We want to build our own laser robot for trimming pressed sheet parts: a floor-standing six-axis arm with the fibre laser cutting head fitted. We're a specialist maker and sell through dealers, so their fitters have to install it and look after it with ordinary hand tools. Plan on 300 a year.

Parts sit on fixtures 0.6 to 1.2 m above the floor, all round the machine. With the nozzle pointing straight down it must reach 1.75 m from the turning axis anywhere in that band, and turn half a turn both ways. Payload is 12 kg on a standard ISO 9409-1-40-4-M6 flange, and it should repeat within 0.1 mm. The laser is 500 W. Its fibre has a QBH plug and 12 mm armour, and must never bend tighter than 120 mm. Cutting gas comes at 8 bar. Focus has to move at least 5 mm either way from the program, and the operator must be able to change the protective glass at the machine.

It lives in a dusty, splashy shop, so IP54. Our cabinet supplies the motor drives at 400 V. Keep the footprint on the floor inside 1 m by 750 mm and the whole thing under 550 kg, so a small forklift can place it. The head will get bumped; that should stop the machine, not wreck it. If one of the three big joints runs away, something mechanical has to catch it, and a dealer must be able to renew whatever gets used up. With the power off the arm must hold still, yet someone must be able to free one joint at a time. Machines sit in dealers' stores, so it has to remember its position for two years unplugged.

## Design

**From nozzle height to link lengths**

The nozzle tip sits 205 mm below axis 6, so for work at 0.6 to 1.2 m the wrist centre runs at 0.8 to 1.4 m. The beam stands 371 mm ahead of the wrist centre.

I take a 700 mm lower arm and a forearm 795 mm long, offset 115 mm upward, which is 803 mm from elbow to wrist. The shoulder is 150 mm ahead of axis 1 and 445 mm above the mounting face.

Bolted straight to the floor, this arm fails. For the highest work the wrist is 960 mm above the shoulder, and the nozzle reaches √(1503² − 960²) + 150 + 371 = 1,678 mm. A 500 mm pedestal cuts that height to 460 mm, and the reach becomes 1,952 mm.

**Where the motors sit**

Motors 5 and 6 could sit at the wrist. But their power and resolver cables would then have to pass axis 4, which turns 400° each way, and 2.5 kg of motors would hang 0.93 m further forward. They go behind the elbow instead, and drive a tube and a shaft inside the forearm.

The inner shaft turns at up to 2,556 rpm over an 830 mm span. A solid 15 mm bar would whirl at about 2,650 rpm. A 15 × 1.5 mm tube reaches about 3,400 rpm, so the shaft is a tube with welded journals.

For axis 3, a parallel rod would let its motor and reducer, 17 kg together, stand on the frame and save about 110 N m at the shoulder, less the rod's own weight. But it adds two pin joints after the reducer, where their play reaches the nozzle undivided. The motor stays on the elbow.

**Torque, axis by axis**

Every spur pair, belt and mitre gear lies ahead of a reducer of 50:1 or more, which divides its play. Axes 1 to 3 use cycloidal reducers with their own main bearings. The wrist uses flat strain wave gearboxes with cross roller bearings.

- Axis 1 only accelerates: 6 N m × 122 × 0.85 = 620 N m rated, 1,550 N m peak.
- Axis 2 needs about 940 N m at full stretch, an estimate until the links are weighed. The payload alone is 12 × 9.81 × 1.7 = 200 N m. The drive gives 9.5 × 121 × 0.85 = 977 N m; the reducer is rated at 1,080 N m.
- Axis 3 needs an estimated 270 N m and gets 4.3 × 94.7 × 0.85 = 346 N m.
- Axis 4 has 71 N m. Axis 5 has 30 N m. Axis 6 is held to its gearbox's 21 N m.

Motor 2's brake holds 12 × 121 = 1,450 N m at the joint, so the stretched arm stays up without power.

**Castings, plate and turned parts**

At 300 a year the large housings suit sand casting: one pattern each, a core for the hollow, and draft of about 1.5°. Seats carry 3 mm of machining stock.

The base is cast iron and the turret frame ductile iron, because their weight loads no joint that lifts. The lower arm, elbow and wrist housings are aluminium A356, since axis 2 carries them. The lower arm has 8 mm walls.

The forearm is ductile iron, as a lip seal runs on it. Even the whole peak torque of axis 3, 805 N m, gives only 28 MPa in its 76/58 mm section behind the front bearing.

The pedestal is laser-cut S235 plate, welded and then faced on top: 20 mm foot and top, 15 mm walls. The rear cover is moulded in PC-ABS with 3 mm walls.

**Half a turn both ways, and a stop**

A pin under the frame against a fixed 45 mm buffer would cost (13 + 22.5) / 195 rad, or 10°, at each end. So the pin meets a dog that swings 14° to either side before it rests on a buffer. That gives ±180°, with contact 1° later.

At peak torque the pin presses with 8 kN. In a full-speed crash the dog bends, and is renewed with its buffer. Axes 2 and 3 have polyurethane blocks that meet pads on the lower arm.

**Wires inside, fibre outside**

The motor harness runs up through hollow reducers on axes 1 and 3. Its cores lie loose there: 515 mm for ±180° is 350° per metre.

The fibre can't go that way: at the elbow there are only 54 mm between the hub's cover and the mouth of axis 3's cable tube, far too little for a 120 mm bend. So fibre and hoses run outside, over a tray with a 180 mm bend and through two acetal saddles. Collars on them rest against the front saddle, so the bows to the head keep their length. When the wrist needs more, they draw on a spare loop on the floor. A limiter holds 130 mm radius above the fibre's plug.

**The cutting head**

A small stepper moves the focusing lens 6 mm each way in a PTFE-lined bush. Carrier and lens weigh about 0.2 kg, so it lifts 2 N with a rated 20 N.

The protective window sits in a drawer held by two M4 screws. At 8 bar, a 5 mm window over a 22 mm opening sees about 5 MPa. The gas enters below it, so the lenses stay out of the pressure.

A bought spring-loaded collision sensor between flange and head gives way in a bump and opens the stop circuit.

**Building and servicing it**

The wrist is built first, with its drive shafts, and slides into the forearm from the front. Both large reducers go on the frame. The frame is then screwed to the base from below, before the base goes onto the pedestal, where two sleeves locate it and three M16 bolts hold it. Motors, lower arm and upper arm follow, then harness, covers, tray and head.

Motors 1 to 3 each come off with four screws. Motors 2 and 3 carry their joints' brakes, so all that the joint carries must hang in a sling from a hoist or forklift before its motor comes off. The box behind the base holds the measuring board, its battery, and one brake release button per axis.

**Check against the brief**

- Reach 1.75 m: met, 1,952 mm for work at 1.2 m and 2,018 mm at 0.6 m.
- Half a turn each way: met by the joint, ±180°. Whether fibre and hoses follow that far from a floor loop behind the machine is to be tested.
- 12 kg: met only while the load's centre stays within about 150 mm of the flange face; beyond that axis 5 exceeds its continuous 30 N m. Axis 2 has just 4% in hand on estimated masses, so full stretch with this load is to be tested.
- ISO flange: met, with four M6 threads on a 40 mm circle, a 25 mm recess and a 6 mm pin hole. 400 V: met, with 400 V motors.
- Repeat within 0.1 mm: to be tested. The play drawn in axis 1's spur pair alone gives 0.3 / 115 / 53 × 1,750 = 0.09 mm at the nozzle when the turn reverses, so those teeth must mesh closer, and the play of all joints has to be added up first.
- 500 W laser: the fibre coupling is rated for it; lenses and window are to be tested.
- Fibre radius 120 mm: met at the limiter. The front saddle's bell mouth guides only the first 14° of bend, so this is missed unless the cell's limits keep the arm from folding over backward. The fibre needs a second bend limiter that slides through that saddle with it, ahead of its collar and behind; its length has to be worked out. The cell's limits also keep axes 4 and 6 together within half a turn either way.
- Gas at 8 bar: window met on paper, 5 MPa against about 50 MPa for fused silica; seals to be tested.
- Focus ±5 mm: met, ±6 mm. Glass change at the machine: met.
- IP54: to be tested.
- Footprint: met for the foot, 830 × 630 mm. The connector box and its plugs overhang it at the back, which makes 1,024 mm overall, and the spare loop of fibre and hoses needs its own patch of floor, about 1.1 m across. May both lie outside the 1 m by 750 mm, or must the plugs point down and the loop hang?
- Under 550 kg: 495 kg by estimate, though the castings could bring it nearer 535 kg; to be weighed. A forklift can take it by the frame's lifting eye, but the pose in which it hangs level has to be worked out.
- Bumps: sensor fitted, to be tested.
- Runaway: to be tested on axes 1 and 3. On axis 2 missed: a full-speed crash uses up the buffer and the arm then touches the frame. Taller buffers must absorb that crash with the motor still driving; their height has to be worked out and may cost swing. The model that follows has neither these taller buffers nor the fibre's second bend limiter yet; both must be made before its release.
- Holding without power: met, with 1,450 N m against 940 on axis 2 and 6 × 94.7 = 568 N m against 270 on axis 3. Freeing one joint: met. The buttons feed the brakes from the cabinet's 24 V supply, and with that off too, from a 24 V battery of 2 Ah in the cabinet. The hungriest brake takes 0.75 A, so it can be held free for 2 / 0.75 = 2.7 h. Axis 2 or 3 drops when freed, so its load must be slung first. The battery needs regular checks.
- Hand tools: met for bolting down, motors, covers, glass and the stop dog, though motors 2 and 3 also need the sling. A dog pivot pressed 49 mm deep with 0.03 mm of interference would grip with roughly 20 kN, too much to drive out by hand. So it slips 30 mm deep into the base with 0.02 mm of play, and an M8 screw through it holds it. The dog bends when the pivot carries about 23 kN, 10 mm above the base; that puts roughly 230 MPa on the 22 mm shank, which stays straight and still comes out. The frame's own pin then takes about 28 kN, 37 mm below its seat: roughly 760 MPa on its 24 mm shank, about where 42CrMo4 yields. As it's pressed in, it must become thicker, or be screwed in like the pivot, before release.
- Two years' memory: 2.4 Ah at 0.1 mA is 24,000 h, or 2.7 years; to be tested for self-discharge.

Two more weak spots remain. If the harness twists only in the 235 mm on axis 1, it sees 770° per metre, so it needs a life test. And peak torques on axes 2 and 3 are twice the reducers' ratings, which their supplier must confirm along with the bearings' tilting moment.

design.py (build123d, millimetres) builds the pieces and their assembly, and ends with product, the parts list, where each made piece names the folder of its shop programs. Its other words: bodies: what moves as one, the first standing still; joins: how the copies of a body hold; joints: a tree, each at 0 in the pose drawn; stops: copies that meet at the end of a range; couples: gears, screws, belts and cables; followers: pushed along until they touch; order: each copy with the way it comes from, and how far; show: about six seconds of the product at work; stands: false if it is held, hung or bolted down; mounted: what a wall, door or bench holds; pushed: stays until it is moved on; yearly: how many are made in a year; spec: the ratings, loads, sizes and flows of such a product; drives: what moves each axis; tools: tool points with their payload; harnesses: wires and cables with their ends, holds and runs, cut to length. Part 1 of 6:

FILE: design.py
"""Six-axis laser cutting robot: a 12 kg arm on a welded pedestal, with a fibre laser head and its cable tray."""

import math
from bisect import bisect
from collections import namedtuple
from functools import cache
from itertools import accumulate

from build123d import *


def polar(radius, angle, centre=(0, 0)):
    return (centre[0] + radius * math.cos(math.radians(angle)), centre[1] + radius * math.sin(math.radians(angle)))


def circle_of(count, diameter, first=0, centre=(0, 0)):
    return [polar(diameter / 2, first + 360 * k / count, centre) for k in range(count)]


def grid(us, vs):
    return [(u, v) for u in us for v in vs]


# ---------------------------------------------------------------- sizes
# Every link has its own frame, with the arm pointing along -x and the lower arm on the +y side.
PEDESTAL_HEIGHT = 500
SHOULDER = (-150, 445)  # axis 2: ahead of axis 1, above the mounting face
LOWER_ARM = 700
ELBOW_OFFSET = 115  # axis 4 above axis 3
FOREARM = 795
FLANGE = 85
POSE = {1: 0, 2: -1, 3: 16, 4: 0, 5: -8, 6: 0}  # axes 2, 3 and 5 count forward and down
RANGE = {1: (-180, 180), 2: (-95, 155), 3: (-180, 75), 4: (-400, 400), 5: (-120, 120), 6: (-400, 400)}

DRAFT = 1.5
COVER_SHEET = 3
STOCK = 3  # machining stock on castings
EDGE_BREAK = 0.35  # chamfer on the cut edges that a hand meets
PRESS, HEAVY_PRESS = 0.03, 0.07  # interference of pressed seats, and of those from 30 across that have no key
TIGHT_SEAT = 0.01  # interference of outer bearing rings that no cap clamps
CORD, GROOVE_DEPTH, GROOVE_WIDTH = 2, 1.55, 2.8  # O-rings
GASKET, GASKET_GAP = 3, 2  # foam strip, free and fitted
PILOT = 0.15  # play of the spigots of motors and cycloidal reducers
SLIP = 0.02  # play of keyed hubs and of turned pilots
NOTCH = 6  # mastering: at an axis's zero, a gauge blade drops into a notch in each of its two links
BACKLASH, MITRE_BACKLASH = 0.06, 0.02  # off each tooth's thickness, times the module; every mesh lies ahead of a reducer
PITCH = {3: 0.5, 4: 0.7, 5: 0.8, 6: 1, 8: 1.25, 10: 1.5, 12: 1.75, 16: 2}
TAP_DRILL = {3: 2.5, 4: 3.3, 5: 4.2, 6: 5, 8: 6.8, 10: 8.5, 12: 10.2, 16: 14}
CLEAR = {3: 3.4, 4: 4.5, 5: 5.5, 6: 6.6, 8: 9, 10: 11, 12: 13.5, 16: 17.5}
CAP_HEAD = {3: 5.5, 4: 7, 5: 8.5, 6: 10, 8: 13, 10: 16, 12: 18, 16: 24}

# Pedestal
TOP_SIZE, TOP_CORNER, PLATE, WALL, WALL_INSET = (650, 580), 6, 20, 15, 10
FACING, TOP_ISLAND = 0.5, (280, 220)  # the top is faced after welding, but for its middle under the base
FOOT_X, FOOT_WIDTH = (-480, 350), 630
OPENING, OPENING_HEIGHT = 310, 280
ANCHORS = grid([-445], [-280, 280]) + grid([230], [-200, 200])
SPARE_ANCHORS, ANCHOR_HOLE = grid([-440], [-105, 105]), 20

# Cycloidal reducers; the case seats on z = 0 and the output face lies at REDUCER_HEIGHT
Reducer = namedtuple("Reducer", "outside spigot spigot_length case_screws case_circle case_size output output_screws output_circle output_size hollow ratio")
REDUCER_HEIGHT, REDUCER_FLANGE, CASE_SCREW_SEAT, OUTPUT_PILOT = 50, 25, 15, 4
REDUCER = {1: Reducer(290, 240, 22, 14, 266, 10, 200, 9, 165, 12, 56, 53),
           2: Reducer(244, 190, 30, 14, 222, 10, 170, 9, 130, 12, 0, 121),
           3: Reducer(181, 140, 14, 12, 164, 8, 120, 8, 94, 10, 40, 101)}

# Strain wave gearboxes at the outputs of the wrist's axes; seat and face are the levels of case and output along the axis
Wave = namedtuple("Wave", "ratio seat pilot case_screws case_size face output_pilot output_screws output_size")
WAVE = {4: Wave(80, 26, 60, circle_of(12, 77, 15), 4, -4, 76, circle_of(12, 102, 15), 4),
        5: Wave(50, 51, 72, circle_of(8, 82, 22.5), 4, 23, 56, circle_of(8, 32, 22.5), 5),
        6: Wave(50, 46, 40, circle_of(8, 71, 22.5), 4, 74, 30, circle_of(8, 56, 22.5), 3)}
WAVE_FLANGE = {4: 18, 5: 7, 6: 9}

# End stops of axes 2 and 3: at either end of the range a pad on the lower arm's flank meets a buffer, screwed to a lug on the frame or the elbow housing.
# The buffer's length, width and height, its steel foot and screws, and its near side's y; each pad's middle, from the axis, and the way that it faces
Stop = namedtuple("Stop", "length width height foot screw level pads")
STOP = {2: Stop(80, 44, 56, 6, 8, 160, [((103, 185), 6), ((-118, 148), 176)]), 3: Stop(60, 30, 40, 4, 6, 102, [((123, -140), 0), ((-33, -140), 174)])}
STOP_PLATE, OVERRUN = 20, 1  # the last in degrees past the range

# Gears and belts
Gear = namedtuple("Gear", "module teeth width")
WHEEL_1, PINION_1 = Gear(2.5, 92, 22), Gear(2.5, 40, 24)
WHEEL_3, PINION_3 = Gear(1.5, 60, 16), Gear(1.5, 64, 16)
WHEEL_4, PINION_4 = Gear(1, 46, 8), Gear(1, 46, 9)
LARGE_MITRE, SMALL_MITRE = Gear(1.25, 32, 6), Gear(1, 24, 5)
MITRE_SEAT, SHIM, END_PLAY = (17.5, 31), 0.5, 0.05  # a shaft's end and shoulder, from the apex; each mitre gear is shimmed to its mesh
MITRE_WASHER = 1.6  # it spans the gear's bore
PULLEY, MOTOR_PULLEY, CHEEK_PULLEY, INPUT_PULLEY, BELT_PITCH, BELT_WIDTH, BELT_BACK = {5: 30, 6: 26}, 15, 30, 20, 5, 9, 1.7  # HTD 5M
BELT_LENGTH, CHEEK_BELT, BELT_TAKE_UP = {5: 255, 6: 270}, 420, 2.5  # motors 5 and 6 slide so far each way in their slots
PULLEY_MIDDLE, PULLEY_LENGTH = BELT_WIDTH / 2 + 1, BELT_WIDTH + 4
SHAFT_END, TUBE_END = 10, 24
KEY, KEY_LENGTH, KEY_DEPTH = 3, 8, 1.8  # DIN 6885 for the shaft ends; the thin hollow shafts carry the same torque, and take the same key
MOTOR_KEY = {2: (8, 3), 5: (4, 1.5)}  # DIN 6885: width, and height over the shaft


def belt_centres(axis):
    """The distance between the pulleys that the stock belt of a wrist motor gives."""
    free = BELT_LENGTH[axis] - (PULLEY[axis] + MOTOR_PULLEY) * BELT_PITCH / 2
    return (free + math.sqrt(free ** 2 - 2 * ((PULLEY[axis] - MOTOR_PULLEY) * BELT_PITCH / math.pi) ** 2)) / 4


def centres(*train):
    return sum((a.teeth + b.teeth) * a.module / 2 for a, b in zip(train, train[1:]))


# Servo motors; the flange face is z = 0 and the body lies along +z
Motor = namedtuple("Motor", "flange flange_thickness body corner length spigot circle screw hole shaft")
MOTOR = {1: Motor(156, 16, 135, 25, 295, 130, 190, 10, 11, 28), 2: Motor(156, 16, 135, 25, 320, 130, 190, 10, 11, 28),
         3: Motor(132, 12, 126, 31, 240, 110, 165, 6, 6.6, 19), 4: Motor(60, 8, 60, 28, 116, 50, 70, 4, 4.5, 12), 5: Motor(60, 8, 60, 28, 108, 50, 70, 4, 4, 11)}

# Base
SKIRT_RADIUS, SKIRT_HEIGHT, BASE_WALL, BASE_TOP, BASE_SEAT, BASE_CEILING = 205, 104, 11, 148, 150, 128
FEET = [(180, 282, 325, 144), (55, 252, 288, 132), (-55, 252, 288, 132)]  # direction, bolt radius, tip radius, gusset height
BASE_BOLTS = [polar(radius, angle) for angle, radius, *_ in FEET]
FOOT_HEIGHT, SLEEVE = 30, 25
TUNNEL_END, TUNNEL_WIDTH, TUNNEL_HEIGHT = 355, 284, 172
PIN_WAY = (424, 436)  # the stop pin's way through the tunnel's roof, across its floor and its top
BOTTOM_RECESS, BOTTOM_DEPTH, BOTTOM_CIRCLE, BOTTOM_ANGLES, BOTTOM_RIB = 396, 8, 372, (50, 100, 155, 205, 260, 310), 14  # the bottom plate's screws go into ribs of the skirt
BOTTOM_SCREWS = [polar(BOTTOM_CIRCLE / 2, angle) for angle in BOTTOM_ANGLES]
BOX_SIZE, BOX_DEPTH, BOX_SHEET, BOX_MIDDLE = (272, 164), 83, 2, 87
BOX_POSTS = grid([-119, 119], [22, 152])
PANEL = TUNNEL_END + GASKET_GAP + BOX_DEPTH
POWER_SOCKET, SIGNAL_SOCKET, EARTH_STUD = (-72, 115), (-5, 40), (-112, 82)
RELEASE_BUTTONS = grid([-34, -10], [144, 118, 92])  # one for the brake of each axis
SOCKET_SCREWS = circle_of(4, 60, 45, POWER_SOCKET) + circle_of(4, 34, 45, SIGNAL_SOCKET)
MEASURING_BOARD, MEASURING_SIZE, BRAKE_BOARD, BRAKE_SIZE, BATTERY = (68, 98), (120, 90), (-68, 46), (84, 54), (68, 32)
BOARD_THICKNESS, BOARD_STANDOFF = 1.6, 12
# End stop of axis 1: the frame's pin swings a dog against one of two buffers. In a crash the dog bends round that buffer's pin, and is renewed with the buffer
DOG_PIVOT, DOG_SEAT, DOG_BOSS, DOG_LENGTH, DOG_WIDTH, DOG_EYE, DOG_JOURNAL = (325, 0), 174, 50, 157, 30, 48, 24
DOG_SHANK, DOG_DEPTH, DOG_SCREW_SEAT = 22, 30, 18  # the pivot slips in so deep, and a screw through it holds it, so that a dealer can renew the dog
DOG_PIN, DOG_BUFFER, DOG_ARM, DOG_SWING = 30, 45, 70, 14
DOG_BUFFERS = [polar((DOG_WIDTH + DOG_BUFFER) / 2, s * (DOG_SWING - 90), polar(-DOG_ARM, s * DOG_SWING, DOG_PIVOT)) for s in (-1, 1)]
BASE_EARTH = (-120, 80)
# The oil of axis 1 drains through holes in the reducer's output into a sump in the base, and from there to a plug between the front gussets
SUMP, SUMP_DEPTH, OIL_HOLES, DRAIN, DRAIN_AT, DRAIN_FACE = 132, 3, circle_of(3, 116, 180), 12, (0, 137), -178


def board_holes(size, centre=(0, 0)):
    return grid([centre[0] + s * (size[0] / 2 - 5) for s in (-1, 1)], [centre[1] + s * (size[1] / 2 - 5) for s in (-1, 1)])


BOARD_POSTS = board_holes(MEASURING_SIZE, MEASURING_BOARD) + board_holes(BRAKE_SIZE, BRAKE_BOARD)
BATTERY_SCREWS = grid([BATTERY[0] - 33, BATTERY[0] + 33], [BATTERY[1]])

# Frame
NECK_RADIUS, NECK_BOTTOM, NECK_TOP = 162, 153, 288
CASE_SEAT_1 = BASE_SEAT + REDUCER_HEIGHT
MOTOR_1_AT, MOTOR_1_SEAT, GEAR_1_LEVEL = (centres(WHEEL_1, PINION_1), 0), 292, 232
DRUM_RADIUS, DRUM_Y, MOTOR_RECESS, MOTOR_2_SEAT, CASE_SEAT_2 = 142, (-14, 122), 232, 22, 88
CHIN = [(200, -152, -40, -45, 45, 2.2, 0), (232, -200, -32, -92, 68, 2.5, 0), (270, -238, -32, -102, 74, 3, 0), (310, -258, -38, -76, 86, (4, 3), 0),
        (355, -272, -42, -34, 112, (4, 3), 0), (400, -281, -44, -11, 116, (4, 3), 0), (445, -284, -44, -8, 114, (4, 3), 0)]  # z, then x and y from and to
TURN_PIN_AT, TURN_PIN_SEAT, TURN_PIN_SHANK = (-195, 0), 222, 24
FRAME_PLUGS, PLUG_FACE = [(18, 252), (48, 238)], -168
NECK_SCREW, NECK_SCREW_SEAT = (-10, 192), -160
SHOULDER_PLUGS = circle_of(2, 194, 90, SHOULDER)  # filler and drain of axis 2
OIL_GROOVE = 220  # they open into it; the wall round it feeds the motor's seat as the casting freezes
LIFTING_EYE, EYE_FACES, EYE_HOLE = (-18, 528), (-9, 22), 24
FRAME_POSTS, POST_SEAT, GAITER = [(41, 18), (41, 94)], 300, 56
FRAME_LUG = [(-79, 198), (-38, 273), (67, 273), (67, 238), (5, 198)]  # it carries the buffers of axis 2
TUBE_1, TUBE_3, TUBE_1_END = (50, 44), (36, 30), 294  # cable tubes, outside and bore

# Lower arm
ARM_PARTING, ARM_WALL = 168, 8
ARM = [(0, -108, 108, 141, 206), (60, -118, 104, 138, 206), (125, -119, 97, 130, 204), (165, -112, 95, 122, 202), (205, -104, 96, 98, 199), (250, -95, 97, 84, 196),
       (330, -78, 100, 82, 191), (470, -48, 111, 82, 190), (590, -26, 121, 82, 196), (650, -26, 115, 85, 202), (700, -36, 97, 88, 206)]
HUB_RADIUS, HUB_RIM, HUB_WALL, HUB_FACE, HUB_OPENING = {2: 124, 3: 106}, {2: 134, 3: 82}, 16, 216, 160
HUB_AT = {2: (0, 0), 3: (0, LOWER_ARM)}
HUB_COVER, HUB_COVER_CIRCLE, COVER_HOLE = 194, 178, 32
ARM_EARTH = (-24, 10)  # inside the shoulder hub
HATCH_AT, HATCH_SIZE, WINDOW_AT, WINDOW_SIZE, ARM_FACE = (2, 196), (112, 64), (30, 440), (58, 76), 82
DAMPER_FACE, DAMPER_AT, DAMPER_SIZE = -96, (ARM_PARTING, 282), (26, 60)
DAMPER_SCREWS = grid([DAMPER_AT[0]], [DAMPER_AT[1] - 18, DAMPER_AT[1] + 18])
HATCH_SCREWS = grid([HATCH_AT[0] - 46, HATCH_AT[0] + 46], [HATCH_AT[1] - 22, HATCH_AT[1] + 22])
WINDOW_SCREWS = grid([WINDOW_AT[0]], [WINDOW_AT[1] - 31, WINDOW_AT[1] + 31])

# Elbow housing; points across the forearm are (y, z)
ELBOW_X, ELBOW_Y, ELBOW_Z, ELBOW_CORNER = (-118, 50), (-104, 76), (32, 218), 22
NOSE, NOSE_END, COVER_END, COVER_WALL = 140, -255, 246, 3
AXIS_4 = (0, ELBOW_OFFSET)
ELBOW_HUB, MOTOR_3_SEAT, CASE_SEAT_3, GEAR_3_LEVEL = 94, -10, 98, 34
MOTOR_3_ANGLE, MOTOR_ANGLE = -28, {4: 80, 5: 217, 6: 138.5}
MOTOR_3_AT = polar(centres(WHEEL_3, PINION_3), MOTOR_3_ANGLE)
MOTOR_AT = {k: polar(belt_centres(k) if k in PULLEY else centres(WHEEL_4, PINION_4), angle, AXIS_4) for k, angle in MOTOR_ANGLE.items()}
FRONT_BEARING, FOREARM_BACK, ELBOW_WEB = -245, -20, -23  # front face of the bearing, rear face of the forearm, front of the gear room's wall
FOREARM_SCREWS, HUB_WEB = circle_of(8, 62), 6
CASE_PLATE, CASE_PLATE_BACK, CASE_PLATE_SCREWS, GEAR_4_LEVEL, GEAR_4_BORE = 134, 34, circle_of(8, 124, 22.5), 41, 35
GEAR_PLATE, BELT_PLATE, BELT_LEVEL = (50, 64), (190, 200), {5: 203, 6: 218}
PLATE_SCREWS, PLATE_DOWELS = [(56, 52), (56, 196), (-84, 52), (-88, 198), (-36, 44)], [(38, 200), (-86, 72)]
BELT_POSTS, POST_SPIGOT = [(51, 84), (51, 116), (51, 172), (14, 80), (0, 54)], 14  # they also lead the heat of motors 5 and 6 into the elbow housing
DUCT_AT, DUCT = (-82, 128), 24
WEB_POCKETS, WEB_POCKET = [((-62, 176), 40), ((-72, 68), 20)], 36  # they core out the corners of the gear room's wall, each as far as its x
COVER_SCREWS = [(-74, 122), (24, 183), (36, 63)]
WELL_ROOT, WELL_FLOOR = COVER_WALL / 2, 0.7  # inside radii of their wells, at the cover's back and beside the screw's head
CABLE_INLET = (-68, -66)
ELBOW_PLUGS, ELBOW_TIE = [(-14, -35), (-37, -8)], (-62, -20)
ELBOW_LUG = [(-197, 24), (-116, 36), (-116, 58), (-157, 100), (-158, 172), (-197, 172)]  # it carries the buffers of axis 3
SUPPORT_FACE, SUPPORT_SCREWS = -108, [(-84, 106), (-14, 106), (-24, 186)]

# Wrist
WRIST_RADIUS, WRIST_SIDE, FORK_GAP, THROAT, WRIST_BACK = 68, 53, 42, 84, 205
WRIST_FLANGE, WRIST_CIRCLE, WRIST_PILOT = 112, 99, 70
CROSS_X, CHEEK_LEVEL, WRIST_COVER, COVER_SHAPE, COVER_RIM, COVER_SEAT = 144, 63, 28, (56, 132), 6, 16  # the cover's rear radius, and its distance from axis 5
IDLER_SCREW, ECCENTRIC_THROW, IDLER = (92.5, 19), 3.5, (17, 35, 10)  # a ball bearing on an eccentric tensions each cheek's belt
IDLER_AT = polar(ECCENTRIC_THROW, 180, IDLER_SCREW)
WRIST_COVER_SCREWS = [(x, s * z) for x, z in ((-44, 44), (60, 56), (148, 47)) for s in (-1, 1)]
COVER_PAD = ((90, 150), (-21, 21), 8)
TILT, TILT_FLAT, TILT_BORE, TILT_WEB, TILT_BEARING, TILT_BEARING_SEAT = 80, 30, 42, 4, (60, 78, 10), 45
TRUNNION_SCREWS, RETAINER_SCREWS = circle_of(4, 51, 45), circle_of(3, 54)
CARTRIDGE_PILOT, CARTRIDGE_SEAT, CARTRIDGE_CIRCLE = 60, WRIST_SIDE - 4, 71  # a cartridge slips in, and two jacking threads lift it out for each trial of its shim
CARTRIDGE_SCREWS = circle_of(4, CARTRIDGE_CIRCLE, 45)
TOOL_SCREWS, TOOL_DOWEL, TOOL_SPIGOT, TOOL_RECESS = circle_of(4, 40, 45), (20, 0), 50, 25  # ISO 9409-1-40-4-M6
TUBE_FRONT = CROSS_X + MITRE_SEAT[1]  # front end of the axis 5 drive tube, behind the wrist centre
TUBE_LENGTH = FOREARM - TUBE_FRONT + BELT_LEVEL[5] + PULLEY_LENGTH - 1
# From that end: the axis 6 drive shaft, and the bearings of both. The front ones locate them, and the rear ones float
SHAFT_ENDS = (MITRE_SEAT[0] - MITRE_SEAT[1], TUBE_LENGTH + BELT_LEVEL[6] - BELT_LEVEL[5])
TUBE_BEARINGS, SHAFT_BEARINGS = (14, TUBE_LENGTH - 24), (0, TUBE_LENGTH - 4.5)

# Cutting head; its frame lies where the beam crosses axis 6, z up the beam
ADAPTER_LENGTH, SENSOR_LENGTH, SPACER_LENGTH, BRACKET_LENGTH = 42, 50, 54, 92
SENSOR_SCREWS, SPACER_SCREWS, BRACKET_SCREWS = circle_of(4, 80, 45), circle_of(4, 22), circle_of(4, 44, 45)
HEAD_X, HEAD_WIDTH, HEAD_CORNER, HEAD_LEVELS = (-34, 48), 64, 8, (-95, -42, 15, 70)
BEAM = FLANGE + ADAPTER_LENGTH + SENSOR_LENGTH + SPACER_LENGTH + BRACKET_LENGTH + HEAD_X[1]
BRACKET_Z, AMPLIFIER_AT, HOSE_POST, HOSE_POST_LENGTH = (-45, 55), (84, 0), (84, 20), 180
BLOCK_SCREWS, BLOCK_DOWELS, HEAD_SCREWS = grid([-26, 40], [-24, 24]), [(-27, 0), (22, 25)], grid([-26, 26], [-21, -6])
FOCUS_AT, FOCUS_TRAVEL, LENS, LENS_LEVEL, CARRIER, FOCUS_SHEET = (31, 0), 6, 30, -14, 38, 2
FOCUS_STEM, CARRIER_END, LENS_THREAD = (FOCUS_AT[0] + 3, 0), LENS_LEVEL - 19, 32
SLIDE_BUSH, BUSH_TOP = (CARRIER, 42, 30), -4  # ISO 3547 wrapped bush, in which the lens carrier slides dry
ROD_LEVEL, ROD_END, ROD_NECK, ROD_FLOAT = 5.9, 43, 5, 0.8  # the focus arm floats so far each way on the rod's collar
FOCUS_SCREWS, COLLIMATOR_SCREWS, CONE_SCREWS = grid([FOCUS_AT[0]], [-15, 15]), circle_of(4, 40, 45), circle_of(4, 50, 45)
DRAWER_LEVEL, CERAMIC_SEAT, NOZZLE_TIP = -58, -130, -205
DRAWER_FLOOR, WINDOW, WINDOW_THICKNESS, WINDOW_SEAL = DRAWER_LEVEL - 6, 25.4, 5, (21.5, 27, 3)
SOCKET_THREAD, SOCKET_PILOT = 22, 20  # fibre socket
CONE_SPIGOT, CONE_TOP, CONE_SHIFT, CENTRING_AT = 30, -86, 0.75, (0, -90.5)  # four set screws shift the cone, to centre the nozzle on the beam
CONTACT_AT, SENSOR_SOCKET, SENSOR_FACE = (12, 0), (0, -103), 29  # way of the nozzle's signal

# Cable support, in the elbow's frame
SUPPORT_X, SUPPORT_BOTTOM, SUPPORT_SHEET = (-116, 76), 80, 4
TRAY_FRONT, TRAY_BEND, TRAY_LEVEL, TRAY_RADIUS, TRAY_ANGLE, TRAY_WIDTH, TRAY_CHEEK, TRAY_SHEET, TRAY_TAIL = -134, 250, 424, 180, 62, 110, 30, 2, 20
TRAY_CENTRE, CHEEK_EDGES = (TRAY_BEND, TRAY_LEVEL - TRAY_RADIUS), (-6, TRAY_CHEEK - 6)
TRAY_LIP, TRAY_LIP_ANGLE = 16, 60  # the floor's tail is rolled away from the cables
SADDLE_X, SADDLE_SPANS, SADDLE_WIDTH, SADDLE_LEVELS = (-118, 215), ((-42, 14), (-22, 22)), 100, ((-6, 32), (0, 44))
FIBRE_Y, BUNDLE_Y, FIBRE, BUNDLE, SADDLE_BORE, SADDLE_AXIS = -73, -33, 12, 16.5, 20.5, 13  # the fibre's plug passes the bore
COLLAR, COLLAR_LENGTH, LIMITER_RADIUS, LIMITER_ANGLE, FIBRE_END = 38, 16, 130, 60, 262


# ---------------------------------------------------------------- ways of building
def spot(up, u, v, w):
    """The point at w along the axis that up names, and at u, v along the other two."""
    point = [u, v]
    point.insert("XYZ".index(up[1]), w)
    return Vector(*point)


def way(up):
    return spot(up, 0, 0, 1 if up[0] == "+" else -1)


def seat(up, at=(0, 0), level=0, turn=0):
    """A place whose z points along up, and whose x lies at the angle turn from u toward v."""
    return Plane(spot(up, *at, level), spot(up, *polar(1, turn), 0), way(up)).location


def rod(up, at, d, start, end, d_end=None):
    plane = Plane(seat(("+" if end > start else "-") + up[1], at, start))
    return Solid.make_cylinder(d / 2, abs(end - start), plane) if d_end is None else Solid.make_cone(d / 2, d_end / 2, abs(end - start), plane)


def boss(up, at, d, start, end):
    """A round that narrows by the draft from start to end."""
    return rod(up, at, d, start, end, d - 2 * abs(end - start) * math.tan(math.radians(DRAFT)))


def outline(*corners):
    """A flat face through corners (u, v), or (u, v, radius) where they are rounded."""
    face = Face(Wire.make_polygon([c[:2] for c in corners]))
    for u, v, *radius in corners:
        if radius and radius[0]:
            face = face.fillet_2d(radius[0], [face.vertices().sort_by_distance((u, v, 0))[0]])
    return face if face.normal_at().Z > 0 else -face


def oblong(us, vs, radius=0):
    return outline((us[0], vs[0], radius), (us[1], vs[0], radius), (us[1], vs[1], radius), (us[0], vs[1], radius))


def about(middle, size):
    return (middle - size / 2, middle + size / 2)


def belt_line(r0, r1, distance):
    """The face inside a band round two circles on the u axis."""
    angle, far = math.degrees(math.acos((r0 - r1) / distance)), (distance, 0)
    a, b, c, d = polar(r0, angle), polar(r0, -angle), polar(r1, -angle, far), polar(r1, angle, far)
    return Face(Wire([Edge.make_three_point_arc(a, (-r0, 0), b), Edge.make_line(b, c), Edge.make_three_point_arc(c, (distance + r1, 0), d), Edge.make_line(d, a)]))


def band(*wheels):
    """The face inside a belt's line round wheels (centre, radius), anticlockwise; one on the belt's back has a negative radius."""
    spans = []
    for (a, r), (b, s) in zip(wheels, wheels[1:] + wheels[:1]):
        side = math.degrees(math.atan2(b[1] - a[1], b[0] - a[0]) - math.acos((r - s) / math.dist(a, b)))
        spans.append((Vector(polar(r, side, a)), Vector(polar(s, side, b))))
    return Face(Wire([edge for (p, q), (onward, _) in zip(spans, spans[1:] + spans[:1]) for edge in (Edge.make_line(p, q), Edge.make_tangent_arc(q, q - p, onward))]))


def laid(up, face, level):
    return Plane(spot(up, 0, 0, level), spot(up, 1, 0, 0), spot(up, 1, 0, 0).cross(spot(up, 0, 1, 0))).location * face


def prism(up, face, start, end, taper=0, edge=0):
    """The face drawn out along up from start to end, with draft and a rounded far edge."""
    with BuildPart() as made:
        extrude(laid(up, face, start), abs(end - start), dir=spot(up, 0, 0, end - start).normalized(), taper=taper)
        if edge:
            fillet(made.faces().sort_by(Axis((0, 0, 0), spot(up, 0, 0, end - start)))[-1].edges(), edge)
    return made.part


def drafted(up, face, low, parting, high, edge=0):
    return prism(up, face, parting, low, DRAFT, edge) + prism(up, face, parting, high, DRAFT, edge)


def tapered(up, *sections):
    """A ruled solid through (face, level) sections."""
    return Solid.make_loft([laid(up, face, level).outer_wire() for face, level in sections], ruled=True)


def spun(up, at, *corners):
    """A round solid about the axis up through at; corners are (radius, level) or (radius, level, fillet)."""
    return seat("+" + up[1], at) * Solid.revolve(Plane.XZ * outline(*corners), 360, Axis.Z)


def section(z, x0, x1, y0, y1, fullness, parting):
    """A rounded outline at height z, widest on the parting; fullness 2 is an ellipse, 6 nearly square."""
    x, half, edges = (x0 + x1) / 2, (x1 - x0) / 2, []
    for high, power in zip((y1 - parting, y0 - parting), fullness):
        lean = math.tan(math.radians(DRAFT)) * abs(high)
        turns = [k * math.pi / 400 for k in range(401)]
        rise = [abs(math.sin(t)) ** (2 / power) if 0 < k < 400 else 0 for k, t in enumerate(turns)]
        fine = [Vector(x + (half - lean * r) * math.copysign(abs(math.cos(t)) ** (2 / power), math.cos(t)), parting + high * r, z) for t, r in zip(turns, rise)]
        run = [0, *accumulate((b - a).length for a, b in zip(fine, fine[1:]))]
        marks = [(bisect(run, s := run[-1] * k / 12) - 1, s) for k in range(1, 12)]
        points = [fine[0], *(fine[i] + (fine[i + 1] - fine[i]) * ((s - run[i]) / (run[i + 1] - run[i])) for i, s in marks), fine[-1]]
        ends = [Vector(-lean, sense * high, 0).normalized() * (run[-1] / 12) for sense in (1, -1)]
        edges.append(Edge.make_spline(points, ends, parameters=list(range(13)), scale=False))
    return Wire(edges)


def sculpted(rows, wall=0, count=18):
    """A smooth solid along z through rows (z, x0, x1, y0, y1, fullness, parting); with a wall, the room inside it."""
    rows = [(*r[:5], *(r[5] if isinstance(r[5], tuple) else (r[5], r[5])), r[6]) for r in rows]
    around = [(rows[max(k - 1, 0)], rows[min(k + 1, len(rows) - 1)]) for k in range(len(rows))]
    rows = [(r[0], *(r[i] + wall * math.hypot(1, (b[i] - a[i]) / (b[0] - a[0])) * (1 if i % 2 else -1) for i in range(1, 5)), *r[5:]) for r, (a, b) in zip(rows, around)]
    rates = [[(v - u) / (b[0] - a[0]) for u, v in zip(a, b)] for a, b in zip(rows, rows[1:])]
    slopes = [rates[0], *([2 * p * q / (p + q) if p * q > 0 else 0 for p, q in zip(a, b)] for a, b in zip(rates, rates[1:])), rates[-1]]
    wires = []
    for i in range(count):
        z = rows[0][0] + (rows[-1][0] - rows[0][0]) * i / (count - 1)
        k = min(bisect([r[0] for r in rows], z) - 1, len(rows) - 2)
        h = rows[k + 1][0] - rows[k][0]
        t = (z - rows[k][0]) / h
        r = [(1 + 2 * t) * (1 - t) ** 2 * a + t * (1 - t) ** 2 * h * p + t * t * (3 - 2 * t) * b + t * t * (t - 1) * h * q for a, b, p, q in zip(rows[k], rows[k + 1], slopes[k], slopes[k + 1])]
        wires.append(section(*r[:5], r[5:7], r[7]))
    return Solid.make_loft(wires)


# Machined features. Each is cut from one side of the piece, between the levels top and floor.
Bore = namedtuple("Bore", "points d top floor cored lead", defaults=(0, 0))  # round seat or spot face; lead: the chamfer at its mouth, given as that level
Drill = namedtuple("Drill", "points d top floor")
Ream = namedtuple("Ream", "points d top floor")
Tap = namedtuple("Tap", "points d top floor")
Flat = namedtuple("Flat", "us vs top floor")
Recess = namedtuple("Recess", "us vs radius top floor")
Slot = namedtuple("Slot", "start end width top floor")
Flare = namedtuple("Flare", "points d arcs top")  # bell mouth of a bore: arcs (radius, angle at its end) from the wall out to the face


def groove(at, d, top, inward, cored):
    """The counterbore for an O-ring of bore d."""
    return Bore([at], d + 2 * GROOVE_WIDTH, top, top + math.copysign(GROOVE_DEPTH, inward), cored)


def sealed_seat(at, d, top, floor, cored):
    """The seat of a spigot, with an O-ring round its root."""
    ring_seat = groove(at, d, top, floor - top, d - 1)
    return [Bore([at], d, top, floor, cored, ring_seat.floor), ring_seat]


def over_dowels(points, d, play, top, floor):
    """The first dowel locates; the second only clocks, with play for the scatter of their distance."""
    return [Ream(points[:1], d, top, floor), Drill(points[1:], d + play, top, floor)]


def flare_arcs(cut):
    """Each arc of a bell mouth as (centre, radius, from, to), with its centre given as (height over the face, radius)."""
    at, start, arcs = (0, cut.d / 2), -90, []
    for radius, angle in cut.arcs:
        arcs.append((polar(-radius, start, at), radius, start, angle - 90))
        at, start = polar(radius, angle - 90, arcs[-1][0]), angle - 90
    return [((z - at[0], r), *rest) for (z, r), *rest in arcs]


def drilled(up, at, d, top, floor):
    depth = abs(top - floor)
    return seat(up, at, top) * spun("+Z", (0, 0), (0, 0), (0, -depth - d / 2 * math.tan(math.radians(20))), (d / 2, -depth), (d / 2, 0))


def cutters(up, cut):
    sense = 1 if up[0] == "+" else -1
    if isinstance(cut, (Flat, Recess)):
        return [prism(up, oblong(cut.us, cut.vs, getattr(cut, "radius", 0)), cut.floor, cut.top)]
    if isinstance(cut, Slot):
        (u0, v0), (u1, v1) = cut.start, cut.end
        shape = Pos(u0, v0) * Rot(0, 0, math.degrees(math.atan2(v1 - v0, u1 - u0))) * belt_line(cut.width / 2, cut.width / 2, math.dist(cut.start, cut.end))
        return [prism(up, shape, cut.floor, cut.top)]
    if isinstance(cut, Flare):
        arcs = [[polar(radius, a, centre)[::-1] for a in (start, (start + end) / 2, end)] for centre, radius, start, end in flare_arcs(cut)]
        side = Wire([*(Edge.make_three_point_arc(*arc) for arc in arcs), *Wire.make_polygon([arcs[-1][2], (0, 0), (0, arcs[0][0][1]), arcs[0][0]], close=False).edges()])
        return [seat(up, at, cut.top) * Solid.revolve(Plane.XZ * Face(side), 360, Axis.Z) for at in cut.points]
    if isinstance(cut, Bore):
        r = cut.d / 2
        mouth = [(r, cut.lead - sense * 0.5), (r + 0.5, cut.lead), (r, cut.lead + sense * 0.5)] if cut.lead else []
        return [spun(up, at, (0, cut.floor), (r, cut.floor), *mouth, (r, cut.top + sense * bool(mouth)), (0, cut.top + sense * bool(mouth))) for at in cut.points]
    if isinstance(cut, Tap):
        r, core, depth = cut.d / 2, TAP_DRILL[cut.d] / 2, abs(cut.top - cut.floor)
        end = depth + 2 * PITCH[cut.d]
        hole = spun("+Z", (0, 0), (0, 0), (0, -end - core * math.tan(math.radians(20))), (core, -end), (core, -depth), (r, -depth), (r, 0))
        return [seat(up, at, cut.top) * hole for at in cut.points]
    return [drilled(up, at, cut.d, cut.top, cut.floor - sense * isinstance(cut, Ream)) for at in cut.points]


def machine(sides, places=(Location(),)):
    """Takes the features of each side out of the part being built, at each of these places."""
    add([place * solid for place in places for up, cuts in sides.items() for cut in cuts for solid in cutters(up, cut)], mode=Mode.SUBTRACT, clean=False)


# Turned shapes along z. Steps are (from, to, diameter) or (from, to, diameter, diameter at the far end).
Turned = namedtuple("Turned", "outside inside edge", defaults=((), 0.5))


def contour(steps, edge, inside=False, open_ends=(True, True)):
    """Points (radius, z) along the steps, with a chamfer on every edge that stands out."""
    out, points = -1 if inside else 1, []
    for k, (z0, z1, *d) in enumerate(steps):
        r0, r1 = d[0] / 2, d[-1] / 2
        first = open_ends[0] if k == 0 else out * (r0 - steps[k - 1][-1] / 2) > edge
        last = open_ends[1] if k == len(steps) - 1 else out * (r1 - steps[k + 1][2] / 2) > edge
        points += [(r0 - out * edge, z0), (r0, z0 + edge)] if first and edge and r0 == r1 else [(r0, z0)]
        points += [(r1, z1 - edge), (r1 - out * edge, z1)] if last and edge and r0 == r1 else [(r1, z1)]
    return [p for p, q in zip(points, [None, *points]) if p != q]


def contours(shape):
    """The outer and the inner contour of a turned shape."""
    ends = shape.inside and (shape.inside[0][0] <= shape.outside[0][0], shape.inside[-1][1] >= shape.outside[-1][1])
    return contour(shape.outside, shape.edge), contour(shape.inside, shape.edge, True, ends)


def turn(shape):
    """Revolves a turned shape into the part being built."""
    for points, mode in zip(contours(shape), (Mode.ADD, Mode.SUBTRACT)):
        if points:
            revolve(Plane.XZ * outline((0, points[0][1]), *points, (0, points[-1][1])), Axis.Z, mode=mode)


def tip(gear):
    return gear.module * (gear.teeth + 2)


def flank(module, teeth, backlash=BACKLASH):
    """Four points (radius, half the tooth's angle) from root to tip of a 20 degree involute."""
    pitch = module * teeth / 2
    base, root = pitch * math.cos(math.radians(20)), pitch - 1.25 * module
    involute = lambda r: math.tan(a := math.acos(min(1, base / r))) - a
    radii = (root, max(base, (root + pitch) / 2), pitch + 0.2 * module, pitch + module)
    return [(r, math.degrees((math.pi / 2 - backlash) / teeth + involute(pitch) - involute(r))) for r in radii]


def toothed(gear):
    """The outline of a spur gear, with a tooth on +x."""
    side, edges = flank(gear.module, gear.teeth), []
    for k in range(gear.teeth):
        middle = 360 * k / gear.teeth
        rising, falling = [polar(r, middle - a) for r, a in side], [polar(r, middle + a) for r, a in side[::-1]]
        for root, low, high, top in (rising, falling[::-1]):
            edges += [Edge.make_three_point_arc(root, high, top)] if gear.teeth > 50 else [Edge.make_line(root, low), Edge.make_three_point_arc(low, high, top)]
        edges += [Edge.make_line(rising[-1], falling[0]), Edge.make_line(falling[-1], polar(side[0][0], middle + 360 / gear.teeth - side[0][1]))]
    return Wire.combine(edges)[0]


def teeth_start(shape, gear):
    return next(step[0] for step in shape.outside if step[2] == tip(gear))


def turn_gear(shape, gear):
    """A turned blank with its teeth."""
    turn(shape._replace(outside=[(z0, z1, d[0] - 4.8 * gear.module) if d[0] == tip(gear) else (z0, z1, *d) for z0, z1, *d in shape.outside], inside=()))
    extrude(Pos(0, 0, teeth_start(shape, gear)) * Face(toothed(gear)), gear.width, dir=(0, 0, 1), clean=False)
    if inner := contours(shape)[1]:
        revolve(Plane.XZ * outline((0, inner[0][1]), *inner, (0, inner[-1][1])), Axis.Z, mode=Mode.SUBTRACT, clean=False)


def keyway_reach(bore):
    return bore / 2 + KEY - KEY_DEPTH + 0.2


def cut_keyway(reach, width=KEY):
    add(prism("+Z", oblong((0, reach), about(0, width)), -100, 100), mode=Mode.SUBTRACT, clean=False)


def key_seat(shaft, middle):
    """The seat of a small key on the +X side of a shaft."""
    return Slot((0, middle - (KEY_LENGTH - KEY) / 2), (0, middle + (KEY_LENGTH - KEY) / 2), KEY, shaft / 2 + 0.5, shaft / 2 - KEY_DEPTH)


def hollowed(skin, core):
    with BuildPart() as casting:
        add(skin, clean=False)
        add(core, mode=Mode.SUBTRACT, clean=False)
    return casting.part


def fused(*solids):
    with BuildPart() as made:
        for solid in solids:
            add(solid, clean=False)
    return made.part


# ---------------------------------------------------------------- castings
# Each has a skin (with its machining stock), a core (with its prints) and machined features.
# The pattern maker fillets the inside corners, and the foundry ages A356 to T6; neither is drawn or listed
def case_screws(axis, centre=(0, 0)):
    return circle_of(REDUCER[axis].case_screws, REDUCER[axis].case_circle, 0, centre)


def output_screws(axis, centre=(0, 0)):
    return circle_of(REDUCER[axis].output_screws, REDUCER[axis].output_circle, 0, centre)


def motor_screws(axis, centre=(0, 0)):
    return circle_of(4, MOTOR[min(axis, 5)].circle, 45, centre)


def buffer_seats(axis):
    """The middle of each buffer's seat on the frame or the elbow housing, and the way that it faces."""
    stop, seats = STOP[axis], []
    for (at, facing), limit, past in zip(stop.pads, RANGE[axis], (-OVERRUN, OVERRUN)):
        swing, centre = (limit + past, SHOULDER) if axis == 2 else (-limit - past, (0, 0))
        x, z = polar(stop.height, facing, at)
        seats.append((polar(z, swing + 90, polar(x, swing, centre)), facing + swing + 180))
    return seats


def buffer_places(axis):
    return [seat("+Y", at, STOP[axis].level + STOP[axis].width / 2, facing + 90) * Rot(-90, 0, 0) for at, facing in buffer_seats(axis)]


def buffer_screws(axis):
    return grid(about(0, STOP[axis].length / 2), [0])


def buffer_faces(axis):
    """The side of an end mill faces each seat."""
    stop = STOP[axis]
    return [Slot(*(polar(stop.length / 2 + 1, facing + side, polar(12, facing, at)) for side in (-90, 90)), 24, stop.level + stop.width + 1, stop.level - 0.5) for at, facing in buffer_seats(axis)]


def buffer_taps(axis):
    return {"+Z": [Tap(buffer_screws(axis), STOP[axis].screw, 0, -2 * STOP[axis].screw - 2)]}


PAD_LEVELS = {axis: (stop.level - 2, max(stop.level + stop.width - 2, ARM_PARTING + 5)) for axis, stop in STOP.items()}


def stop_pads(axis):
    """Solid pads on the lower arm, which run out into its flanks."""
    stop = STOP[axis]
    half, (near, far) = stop.length / 2, PAD_LEVELS[axis]
    pad = outline((0, -half), (0, half), (-18, half + 36), (-24, half + 36), (-24, -half - 36), (-18, -half - 36))
    return [drafted("+Y", Pos(*HUB_AT[axis]) * Pos(*at) * Rot(0, 0, facing) * pad, near, ARM_PARTING, far) for at, facing in stop.pads]


OUTPUT_RING = {1: 140, 3: 52}  # O-rings under the hollow reducers' output faces; the oil presses them outward


@cache
def base_skin():
    with BuildPart() as skin:
        add(prism("+Z", oblong((100, TUNNEL_END + 50), about(0, TUNNEL_WIDTH)), -STOCK, TUNNEL_HEIGHT, DRAFT, 8))
        add(prism("+Z", oblong((0, TUNNEL_END + 6), about(0, 400)), -STOCK, 200, 1.1), mode=Mode.INTERSECT)
        add(rod("+Z", (0, 0), PIN_WAY[0], BASE_TOP - 2, 180, PIN_WAY[1]), mode=Mode.SUBTRACT)
        add(spun("+Z", (0, 0), (0, -STOCK), (SKIRT_RADIUS, -STOCK), (SKIRT_RADIUS - 3, SKIRT_HEIGHT, 12), (166, 134, 6), (165, BASE_TOP, 3), (110, BASE_TOP), (108, 157), (0, 157)))
        for angle, _, reach, height in FEET:
            add(Rot(0, 0, angle) * prism("+Z", outline((150, -70), (reach, -50, 20), (reach, 50, 20), (150, 70)), -STOCK, FOOT_HEIGHT + 2, 3, 4))
            add([Rot(0, 0, angle) * tapered("+Z", (oblong((140, reach - 14), about(y, 18)), 25), (oblong((150, reach - 92), about(y, 11)), height)) for y in (-38, 38)])
        add([rod("+Z", (152, side * 143), 44, 25, 112, 30) for side in (-1, 1)])
        rib = tapered("+Z", (oblong((150, 200), about(0, 16)), 98), (oblong((153, 181), about(0, 10)), 144))
        add([Rot(0, 0, side * angle) * rib for angle in (80, 100, 120, 140, 158) for side in (-1, 1)])
        add(prism("+Z", oblong((228, 350), about(0, 160), 12), TUNNEL_HEIGHT - 4, DOG_SEAT + STOCK, 5))
        add(prism("+Z", oblong((DRAIN_FACE - STOCK - 1, -100), about(0, 30), 3), BASE_CEILING - 10, BASE_SEAT, 2))  # boss of the drain
    return skin.part


@cache
def base_prints():
    return [boss("+Z", (0, 0), 388, -STOCK, -45), boss("+Z", (0, 0), 52, 110, 185), prism("+Z", oblong((TUNNEL_END + 1, TUNNEL_END + 70), about(0, 264)), -STOCK, 163, 0.5)]


@cache
def base_core():
    inner, ceiling = SKIRT_RADIUS - BASE_WALL, BASE_CEILING - STOCK
    with BuildPart() as core:
        add(prism("+Y", oblong((110, TUNNEL_END + 20), (12, TUNNEL_HEIGHT - BASE_WALL)), -128, 128))
        add(spun("+Z", (0, 0), (0, ceiling), (158, ceiling), (172, 134, 8), (PIN_WAY[0] / 2 + BASE_WALL - 2, 134, 10), (PIN_WAY[1] / 2 + BASE_WALL, 180), (0, 180)),
            mode=Mode.SUBTRACT)  # the roof keeps an even wall round the stop pin's way
        add(spun("+Z", (0, 0), (0, -STOCK), (inner, -STOCK), (inner - 3, SKIRT_HEIGHT - 6, 8), (158, ceiling, 8), (0, ceiling)))
        rib = tapered("+Z", *((oblong((BOTTOM_CIRCLE / 2 - width / 2, SKIRT_RADIUS), about(0, width), 6), z) for width, z in ((BOTTOM_RIB, -STOCK), (BOTTOM_RIB + 3, 130))))
        add([Rot(0, 0, angle) * rib for angle in BOTTOM_ANGLES], mode=Mode.SUBTRACT)
        add([rod("+X", (y * 1.03, z + (3 if z > BOX_MIDDLE else -3)), 28, TUNNEL_END - 35, TUNNEL_END + 2) for y, z in (*BOX_POSTS, BASE_EARTH)], mode=Mode.SUBTRACT)
        add([rod("+Z", at, d, DOG_SEAT - DOG_BOSS, TUNNEL_HEIGHT, d + 4) for at, d in ((DOG_PIVOT, 50), *((at, 70) for at in DOG_BUFFERS))], mode=Mode.SUBTRACT)
        add(base_prints())
    return core.part


BASE_CUTS = {
    "-Z": [*(Flat(us, vs, -STOCK - 0.5, 0) for us, vs in (((-328, -180), about(0, 140)), ((45, 210), (-270, -118)), ((45, 210), (118, 270)), ((140, 365), about(0, 290)))),
           Bore([(0, 0)], 2 * SKIRT_RADIUS + 6, -STOCK - 0.5, 0, 380), Recess((TUNNEL_END, TUNNEL_END + 25), about(0, 320), 12, 0, BOX_MIDDLE + 1),
           Bore([(0, 0)], BOTTOM_RECESS, 0, BOTTOM_DEPTH, 340), Tap(BOTTOM_SCREWS, 6, BOTTOM_DEPTH, BOTTOM_DEPTH + 12),
           Drill(BASE_BOLTS, CLEAR[16], 0, FOOT_HEIGHT + 4), Bore(BASE_BOLTS[1:2], SLEEVE, 0, 12, CLEAR[16]),
           Slot(*grid(BASE_BOLTS[2][:1], about(BASE_BOLTS[2][1], 2)), SLEEVE, 0, 12),  # the second sleeve only clocks the base
           Bore([(0, 0)], 194, BASE_CEILING - STOCK - 1, BASE_CEILING, 48)],
    "+Z": [Bore([(0, 0)], 226, 158, BASE_SEAT + OUTPUT_PILOT, 48), Bore([(0, 0)], REDUCER[1].output, BASE_SEAT + OUTPUT_PILOT, BASE_SEAT, 48, BASE_SEAT + OUTPUT_PILOT),
           Bore([(0, 0)], 56, BASE_SEAT, BASE_CEILING - 1, 48), Bore([(0, 0)], 65, BASE_SEAT, BASE_SEAT - 11, 56, BASE_SEAT - SUMP_DEPTH), Bore([(0, 0)], SUMP, BASE_SEAT, BASE_SEAT - SUMP_DEPTH, 64),
           Bore([(0, 0)], OUTPUT_RING[1] + 2 * CORD, BASE_SEAT, BASE_SEAT - GROOVE_DEPTH, SUMP - 1), Drill(OIL_HOLES[:1], DRAIN - 1, BASE_SEAT - SUMP_DEPTH, DRAIN_AT[1]),
           Recess((DRAIN_FACE - 25, DRAIN_FACE), about(0, 54), 10.5, BASE_SEAT + 1, DRAIN_AT[1] - 13),
           Bore([DOG_PIVOT], DOG_SHANK, DOG_SEAT, DOG_SEAT - DOG_DEPTH, 0, DOG_SEAT), Tap([DOG_PIVOT], 8, DOG_SEAT - DOG_DEPTH, DOG_SEAT - DOG_DEPTH - 13), Drill(output_screws(1), CLEAR[12], BASE_SEAT, BASE_CEILING - 1),
           Bore(BASE_BOLTS, 36, FOOT_HEIGHT + 3, FOOT_HEIGHT, CLEAR[16]), Flat((222, 356), about(0, 170), DOG_SEAT + STOCK + 1, DOG_SEAT), Slot((0, 158), (0, 172), NOTCH, BASE_TOP + 1, BASE_TOP - 5),
           Bore(DOG_BUFFERS, DOG_PIN, DOG_SEAT, DOG_SEAT - DOG_BOSS - 1, 0, DOG_SEAT), Recess((TUNNEL_END, TUNNEL_END + 25), about(0, 320), 12, TUNNEL_HEIGHT + 1, BOX_MIDDLE)],
    "+X": [Tap([*BOX_POSTS, BASE_EARTH], 6, TUNNEL_END, TUNNEL_END - 13)],
    "-X": [Tap([DRAIN_AT], 16, DRAIN_FACE, DRAIN_FACE + 13), Drill([DRAIN_AT], DRAIN, DRAIN_FACE, OIL_HOLES[0][0] + DRAIN / 2)]}


def make_base():
    with BuildPart() as base:
        add(base_skin())
        add(base_core(), mode=Mode.SUBTRACT)
        machine(BASE_CUTS)
    return base.part


@cache
def frame_skin():
    with BuildPart() as skin:
        add(spun("+Z", (0, 0), (0, 132), (NECK_RADIUS, NECK_BOTTOM - STOCK), (NECK_RADIUS, NECK_TOP, 24), (0, NECK_TOP + 12)))
        add(drafted("+Y", outline((70, 195), (160, 195), (254, 213, 20), (254, MOTOR_1_SEAT + 5, 10), (70, MOTOR_1_SEAT + 5, 10)), -88, 0, 79, 8))
        add(spun("+Y", SHOULDER, (0, DRUM_Y[0]), (DRUM_RADIUS - 1, DRUM_Y[0], 10), (DRUM_RADIUS, 0), (DRUM_RADIUS - 3, DRUM_Y[1], 5), (0, DRUM_Y[1])))
        add(sculpted(CHIN, count=12), clean=False)
        add(drafted("+Y", outline((-120, 470), (-22, 452), (14, 556, 24), (-120, 566)), EYE_FACES[0], 0, EYE_FACES[1], 4), clean=False)  # lifting lug
        add(rod("+Z", TURN_PIN_AT, 46, TURN_PIN_SEAT - STOCK, 262), clean=False)
        add(prism("+Y", oblong((-10, 84), (196, 276), 26), -90, PLUG_FACE - STOCK, 3, 5), clean=False)
        add(drafted("+Y", oblong((28, 54), (255, POST_SEAT + 4), 6), -5, 0, 106), clean=False)  # pad of the tie posts
        add(prism("+Y", outline(*FRAME_LUG), 120, STOP[2].level + STOP[2].width, DRAFT), clean=False)
    return skin.part


@cache
def frame_prints():
    return [spun("+Z", (0, 0), (0, 90), (145, 105), (145, CASE_SEAT_1 - STOCK), (0, CASE_SEAT_1 - STOCK)),
            spun("+Z", MOTOR_1_AT, (0, 250), (62, 250), (62, 330), (0, 336)),
            spun("+Y", SHOULDER, (0, -130), (MOTOR_RECESS / 2 - 3, -130), (MOTOR_RECESS / 2, 0), (MOTOR_RECESS / 2 - 1, MOTOR_2_SEAT - STOCK), (0, MOTOR_2_SEAT - STOCK)),
            boss("+Y", SHOULDER, 254, CASE_SEAT_2 + STOCK, 165)]

@cache
def frame_core():
    with BuildPart() as core:
        add(sculpted(CHIN[1:5], 12, 8))
        add([rod("+Y", SHOULDER, 2 * DRUM_RADIUS - 6, -150, 150), rod("+Z", (0, 0), 2 * NECK_RADIUS - 8, 150, 238), rod("+Z", TURN_PIN_AT, 44, 200, 266)], mode=Mode.SUBTRACT, clean=False)
        add(spun("+Z", (0, 0), (0, 190), (117, 190), (117, 229), (149, 229, 8), (149, 270, 14), (0, 272)), clean=False)
        add([rod("+Z", at, 20, 262, 275, 24) for at in motor_screws(1, MOTOR_1_AT)[1:3]], mode=Mode.SUBTRACT, clean=False)
        add(prism("+Z", oblong((100, 240), about(0, 114), 45), GEAR_1_LEVEL - 4, 268), clean=False)
        add(spun("+Y", SHOULDER, (0, 10), (62, 10), (62, 49), (OIL_GROOVE / 2, 49, 4), (OIL_GROOVE / 2, 60, 4), (92, 60), (92, 93), (0, 93)), clean=False)
        add(frame_prints(), clean=False)
    return core.part


FRAME_CUTS = {
    "-Z": [Bore([(0, 0)], 334, 146, NECK_BOTTOM, 284), Bore([(0, 0)], 296, NECK_BOTTOM, CASE_SEAT_1 - STOCK - 1, 288), Bore([(0, 0)], 296, CASE_SEAT_1 - STOCK - 1, CASE_SEAT_1, 230),
           *sealed_seat((0, 0), REDUCER[1].spigot, CASE_SEAT_1, 230, 232), Tap(case_screws(1), 10, CASE_SEAT_1, CASE_SEAT_1 + 18), Bore([(0, 0)], TUBE_1[1] + 1, 269, 304), Bore([(0, 0)], 60, 269, 273, TUBE_1[1]),
           Bore([(0, 0)], TUBE_1[0], 273, TUBE_1_END, TUBE_1[1], 273),
           Bore([TURN_PIN_AT], 30, TURN_PIN_SEAT - 10, TURN_PIN_SEAT), Ream([TURN_PIN_AT], TURN_PIN_SHANK, TURN_PIN_SEAT, TURN_PIN_SEAT + 31), Slot((0, 158), (0, 168), NOTCH, NECK_BOTTOM, NECK_BOTTOM + 5)],
    "+Z": [Recess((82, 270), about(0, 190), 12, MOTOR_1_SEAT + 6, MOTOR_1_SEAT), *sealed_seat(MOTOR_1_AT, MOTOR[1].spigot, MOTOR_1_SEAT, 262, 110),
           Tap(motor_screws(1, MOTOR_1_AT), 10, MOTOR_1_SEAT, MOTOR_1_SEAT - 17), Bore(FRAME_POSTS, 18, POST_SEAT + 5, POST_SEAT), Tap(FRAME_POSTS, 6, POST_SEAT, POST_SEAT - 13)],
    "+Y": [Bore([SHOULDER], 248, CASE_SEAT_2 + STOCK + 1, CASE_SEAT_2, 180), *sealed_seat(SHOULDER, REDUCER[2].spigot, CASE_SEAT_2, 57, 182),
           Tap(case_screws(2, SHOULDER), 10, CASE_SEAT_2, CASE_SEAT_2 - 19), Bore([SHOULDER], MOTOR[2].spigot, 50, 17, 122),
           Slot(polar(122, 0, SHOULDER), polar(144, 0, SHOULDER), NOTCH, DRUM_Y[1] + 1, DRUM_Y[1] - 5), *buffer_faces(2)],
    "-Y": [Bore([SHOULDER], 222, MOTOR_2_SEAT - STOCK - 1, MOTOR_2_SEAT, 128), Tap(motor_screws(2, SHOULDER), 10, MOTOR_2_SEAT, MOTOR_2_SEAT + 17), Drill([LIFTING_EYE], EYE_HOLE, EYE_FACES[0] - 1, EYE_FACES[1] + 1),
           groove(SHOULDER, MOTOR[2].spigot, MOTOR_2_SEAT, 1, 128), Tap(SHOULDER_PLUGS, 10, MOTOR_2_SEAT, MOTOR_2_SEAT + 14), Drill(SHOULDER_PLUGS, 8, MOTOR_2_SEAT, 51),
           Flat((-14, 88), (192, 280), PLUG_FACE - STOCK - 1, PLUG_FACE), Tap(FRAME_PLUGS, 16, PLUG_FACE, PLUG_FACE + 16), Drill(FRAME_PLUGS, 12, PLUG_FACE, PLUG_FACE + 40),
           Bore([NECK_SCREW], 16, PLUG_FACE, NECK_SCREW_SEAT), Tap([NECK_SCREW], 8, NECK_SCREW_SEAT, NECK_SCREW_SEAT + 16)]}


def make_frame():
    with BuildPart() as frame:
        add(frame_skin(), clean=False)
        add(frame_core(), mode=Mode.SUBTRACT, clean=False)
        machine(FRAME_CUTS)
        machine(buffer_taps(2), buffer_places(2))
    return frame.part


OUTPUT_SEAT = {2: CASE_SEAT_2 + REDUCER_HEIGHT, 3: CASE_SEAT_3 + REDUCER_HEIGHT}
ARM_ROWS = [(*row, (3, 5), ARM_PARTING) for row in ARM]


@cache
def lower_arm_skin():
    with BuildPart() as skin:
        add(sculpted(ARM_ROWS, count=24))
        for axis, r in HUB_RADIUS.items():
            rim = HUB_RIM[axis] - STOCK * (axis == 2)
            add(spun("+Y", HUB_AT[axis], (0, rim), (r - 2, rim, 3), (r, ARM_PARTING), (r - 2, HUB_FACE + STOCK, 10), (0, HUB_FACE + STOCK)), clean=False)
        for (x, z), (width, height) in ((HATCH_AT, HATCH_SIZE), (WINDOW_AT, WINDOW_SIZE)):
            add(prism("+Y", oblong(about(x, width + 8), about(z, height + 8), 14), 140, ARM_FACE - STOCK, DRAFT), clean=False)
        add(drafted("+Y", oblong((DAMPER_FACE - STOCK, -50), about(DAMPER_AT[1], DAMPER_SIZE[1] + 4), 2), ARM_PARTING - 15, ARM_PARTING, ARM_PARTING + 15), clean=False)
        add([pad for axis in STOP for pad in stop_pads(axis)], clean=False)
    return skin.part


@cache
def lower_arm_prints():
    return [*(boss("+Y", at, HUB_OPENING - 4, 190, 255) for at in HUB_AT.values()), boss("+Y", HUB_AT[3], 196, OUTPUT_SEAT[3] - OUTPUT_PILOT - STOCK, 50),
            prism("+Y", oblong(about(HATCH_AT[0], 78), about(HATCH_AT[1], 50), 12), 150, 50, DRAFT), prism("+Y", oblong(about(WINDOW_AT[0], 46), about(WINDOW_AT[1], 50), 12), 120, 50, DRAFT)]
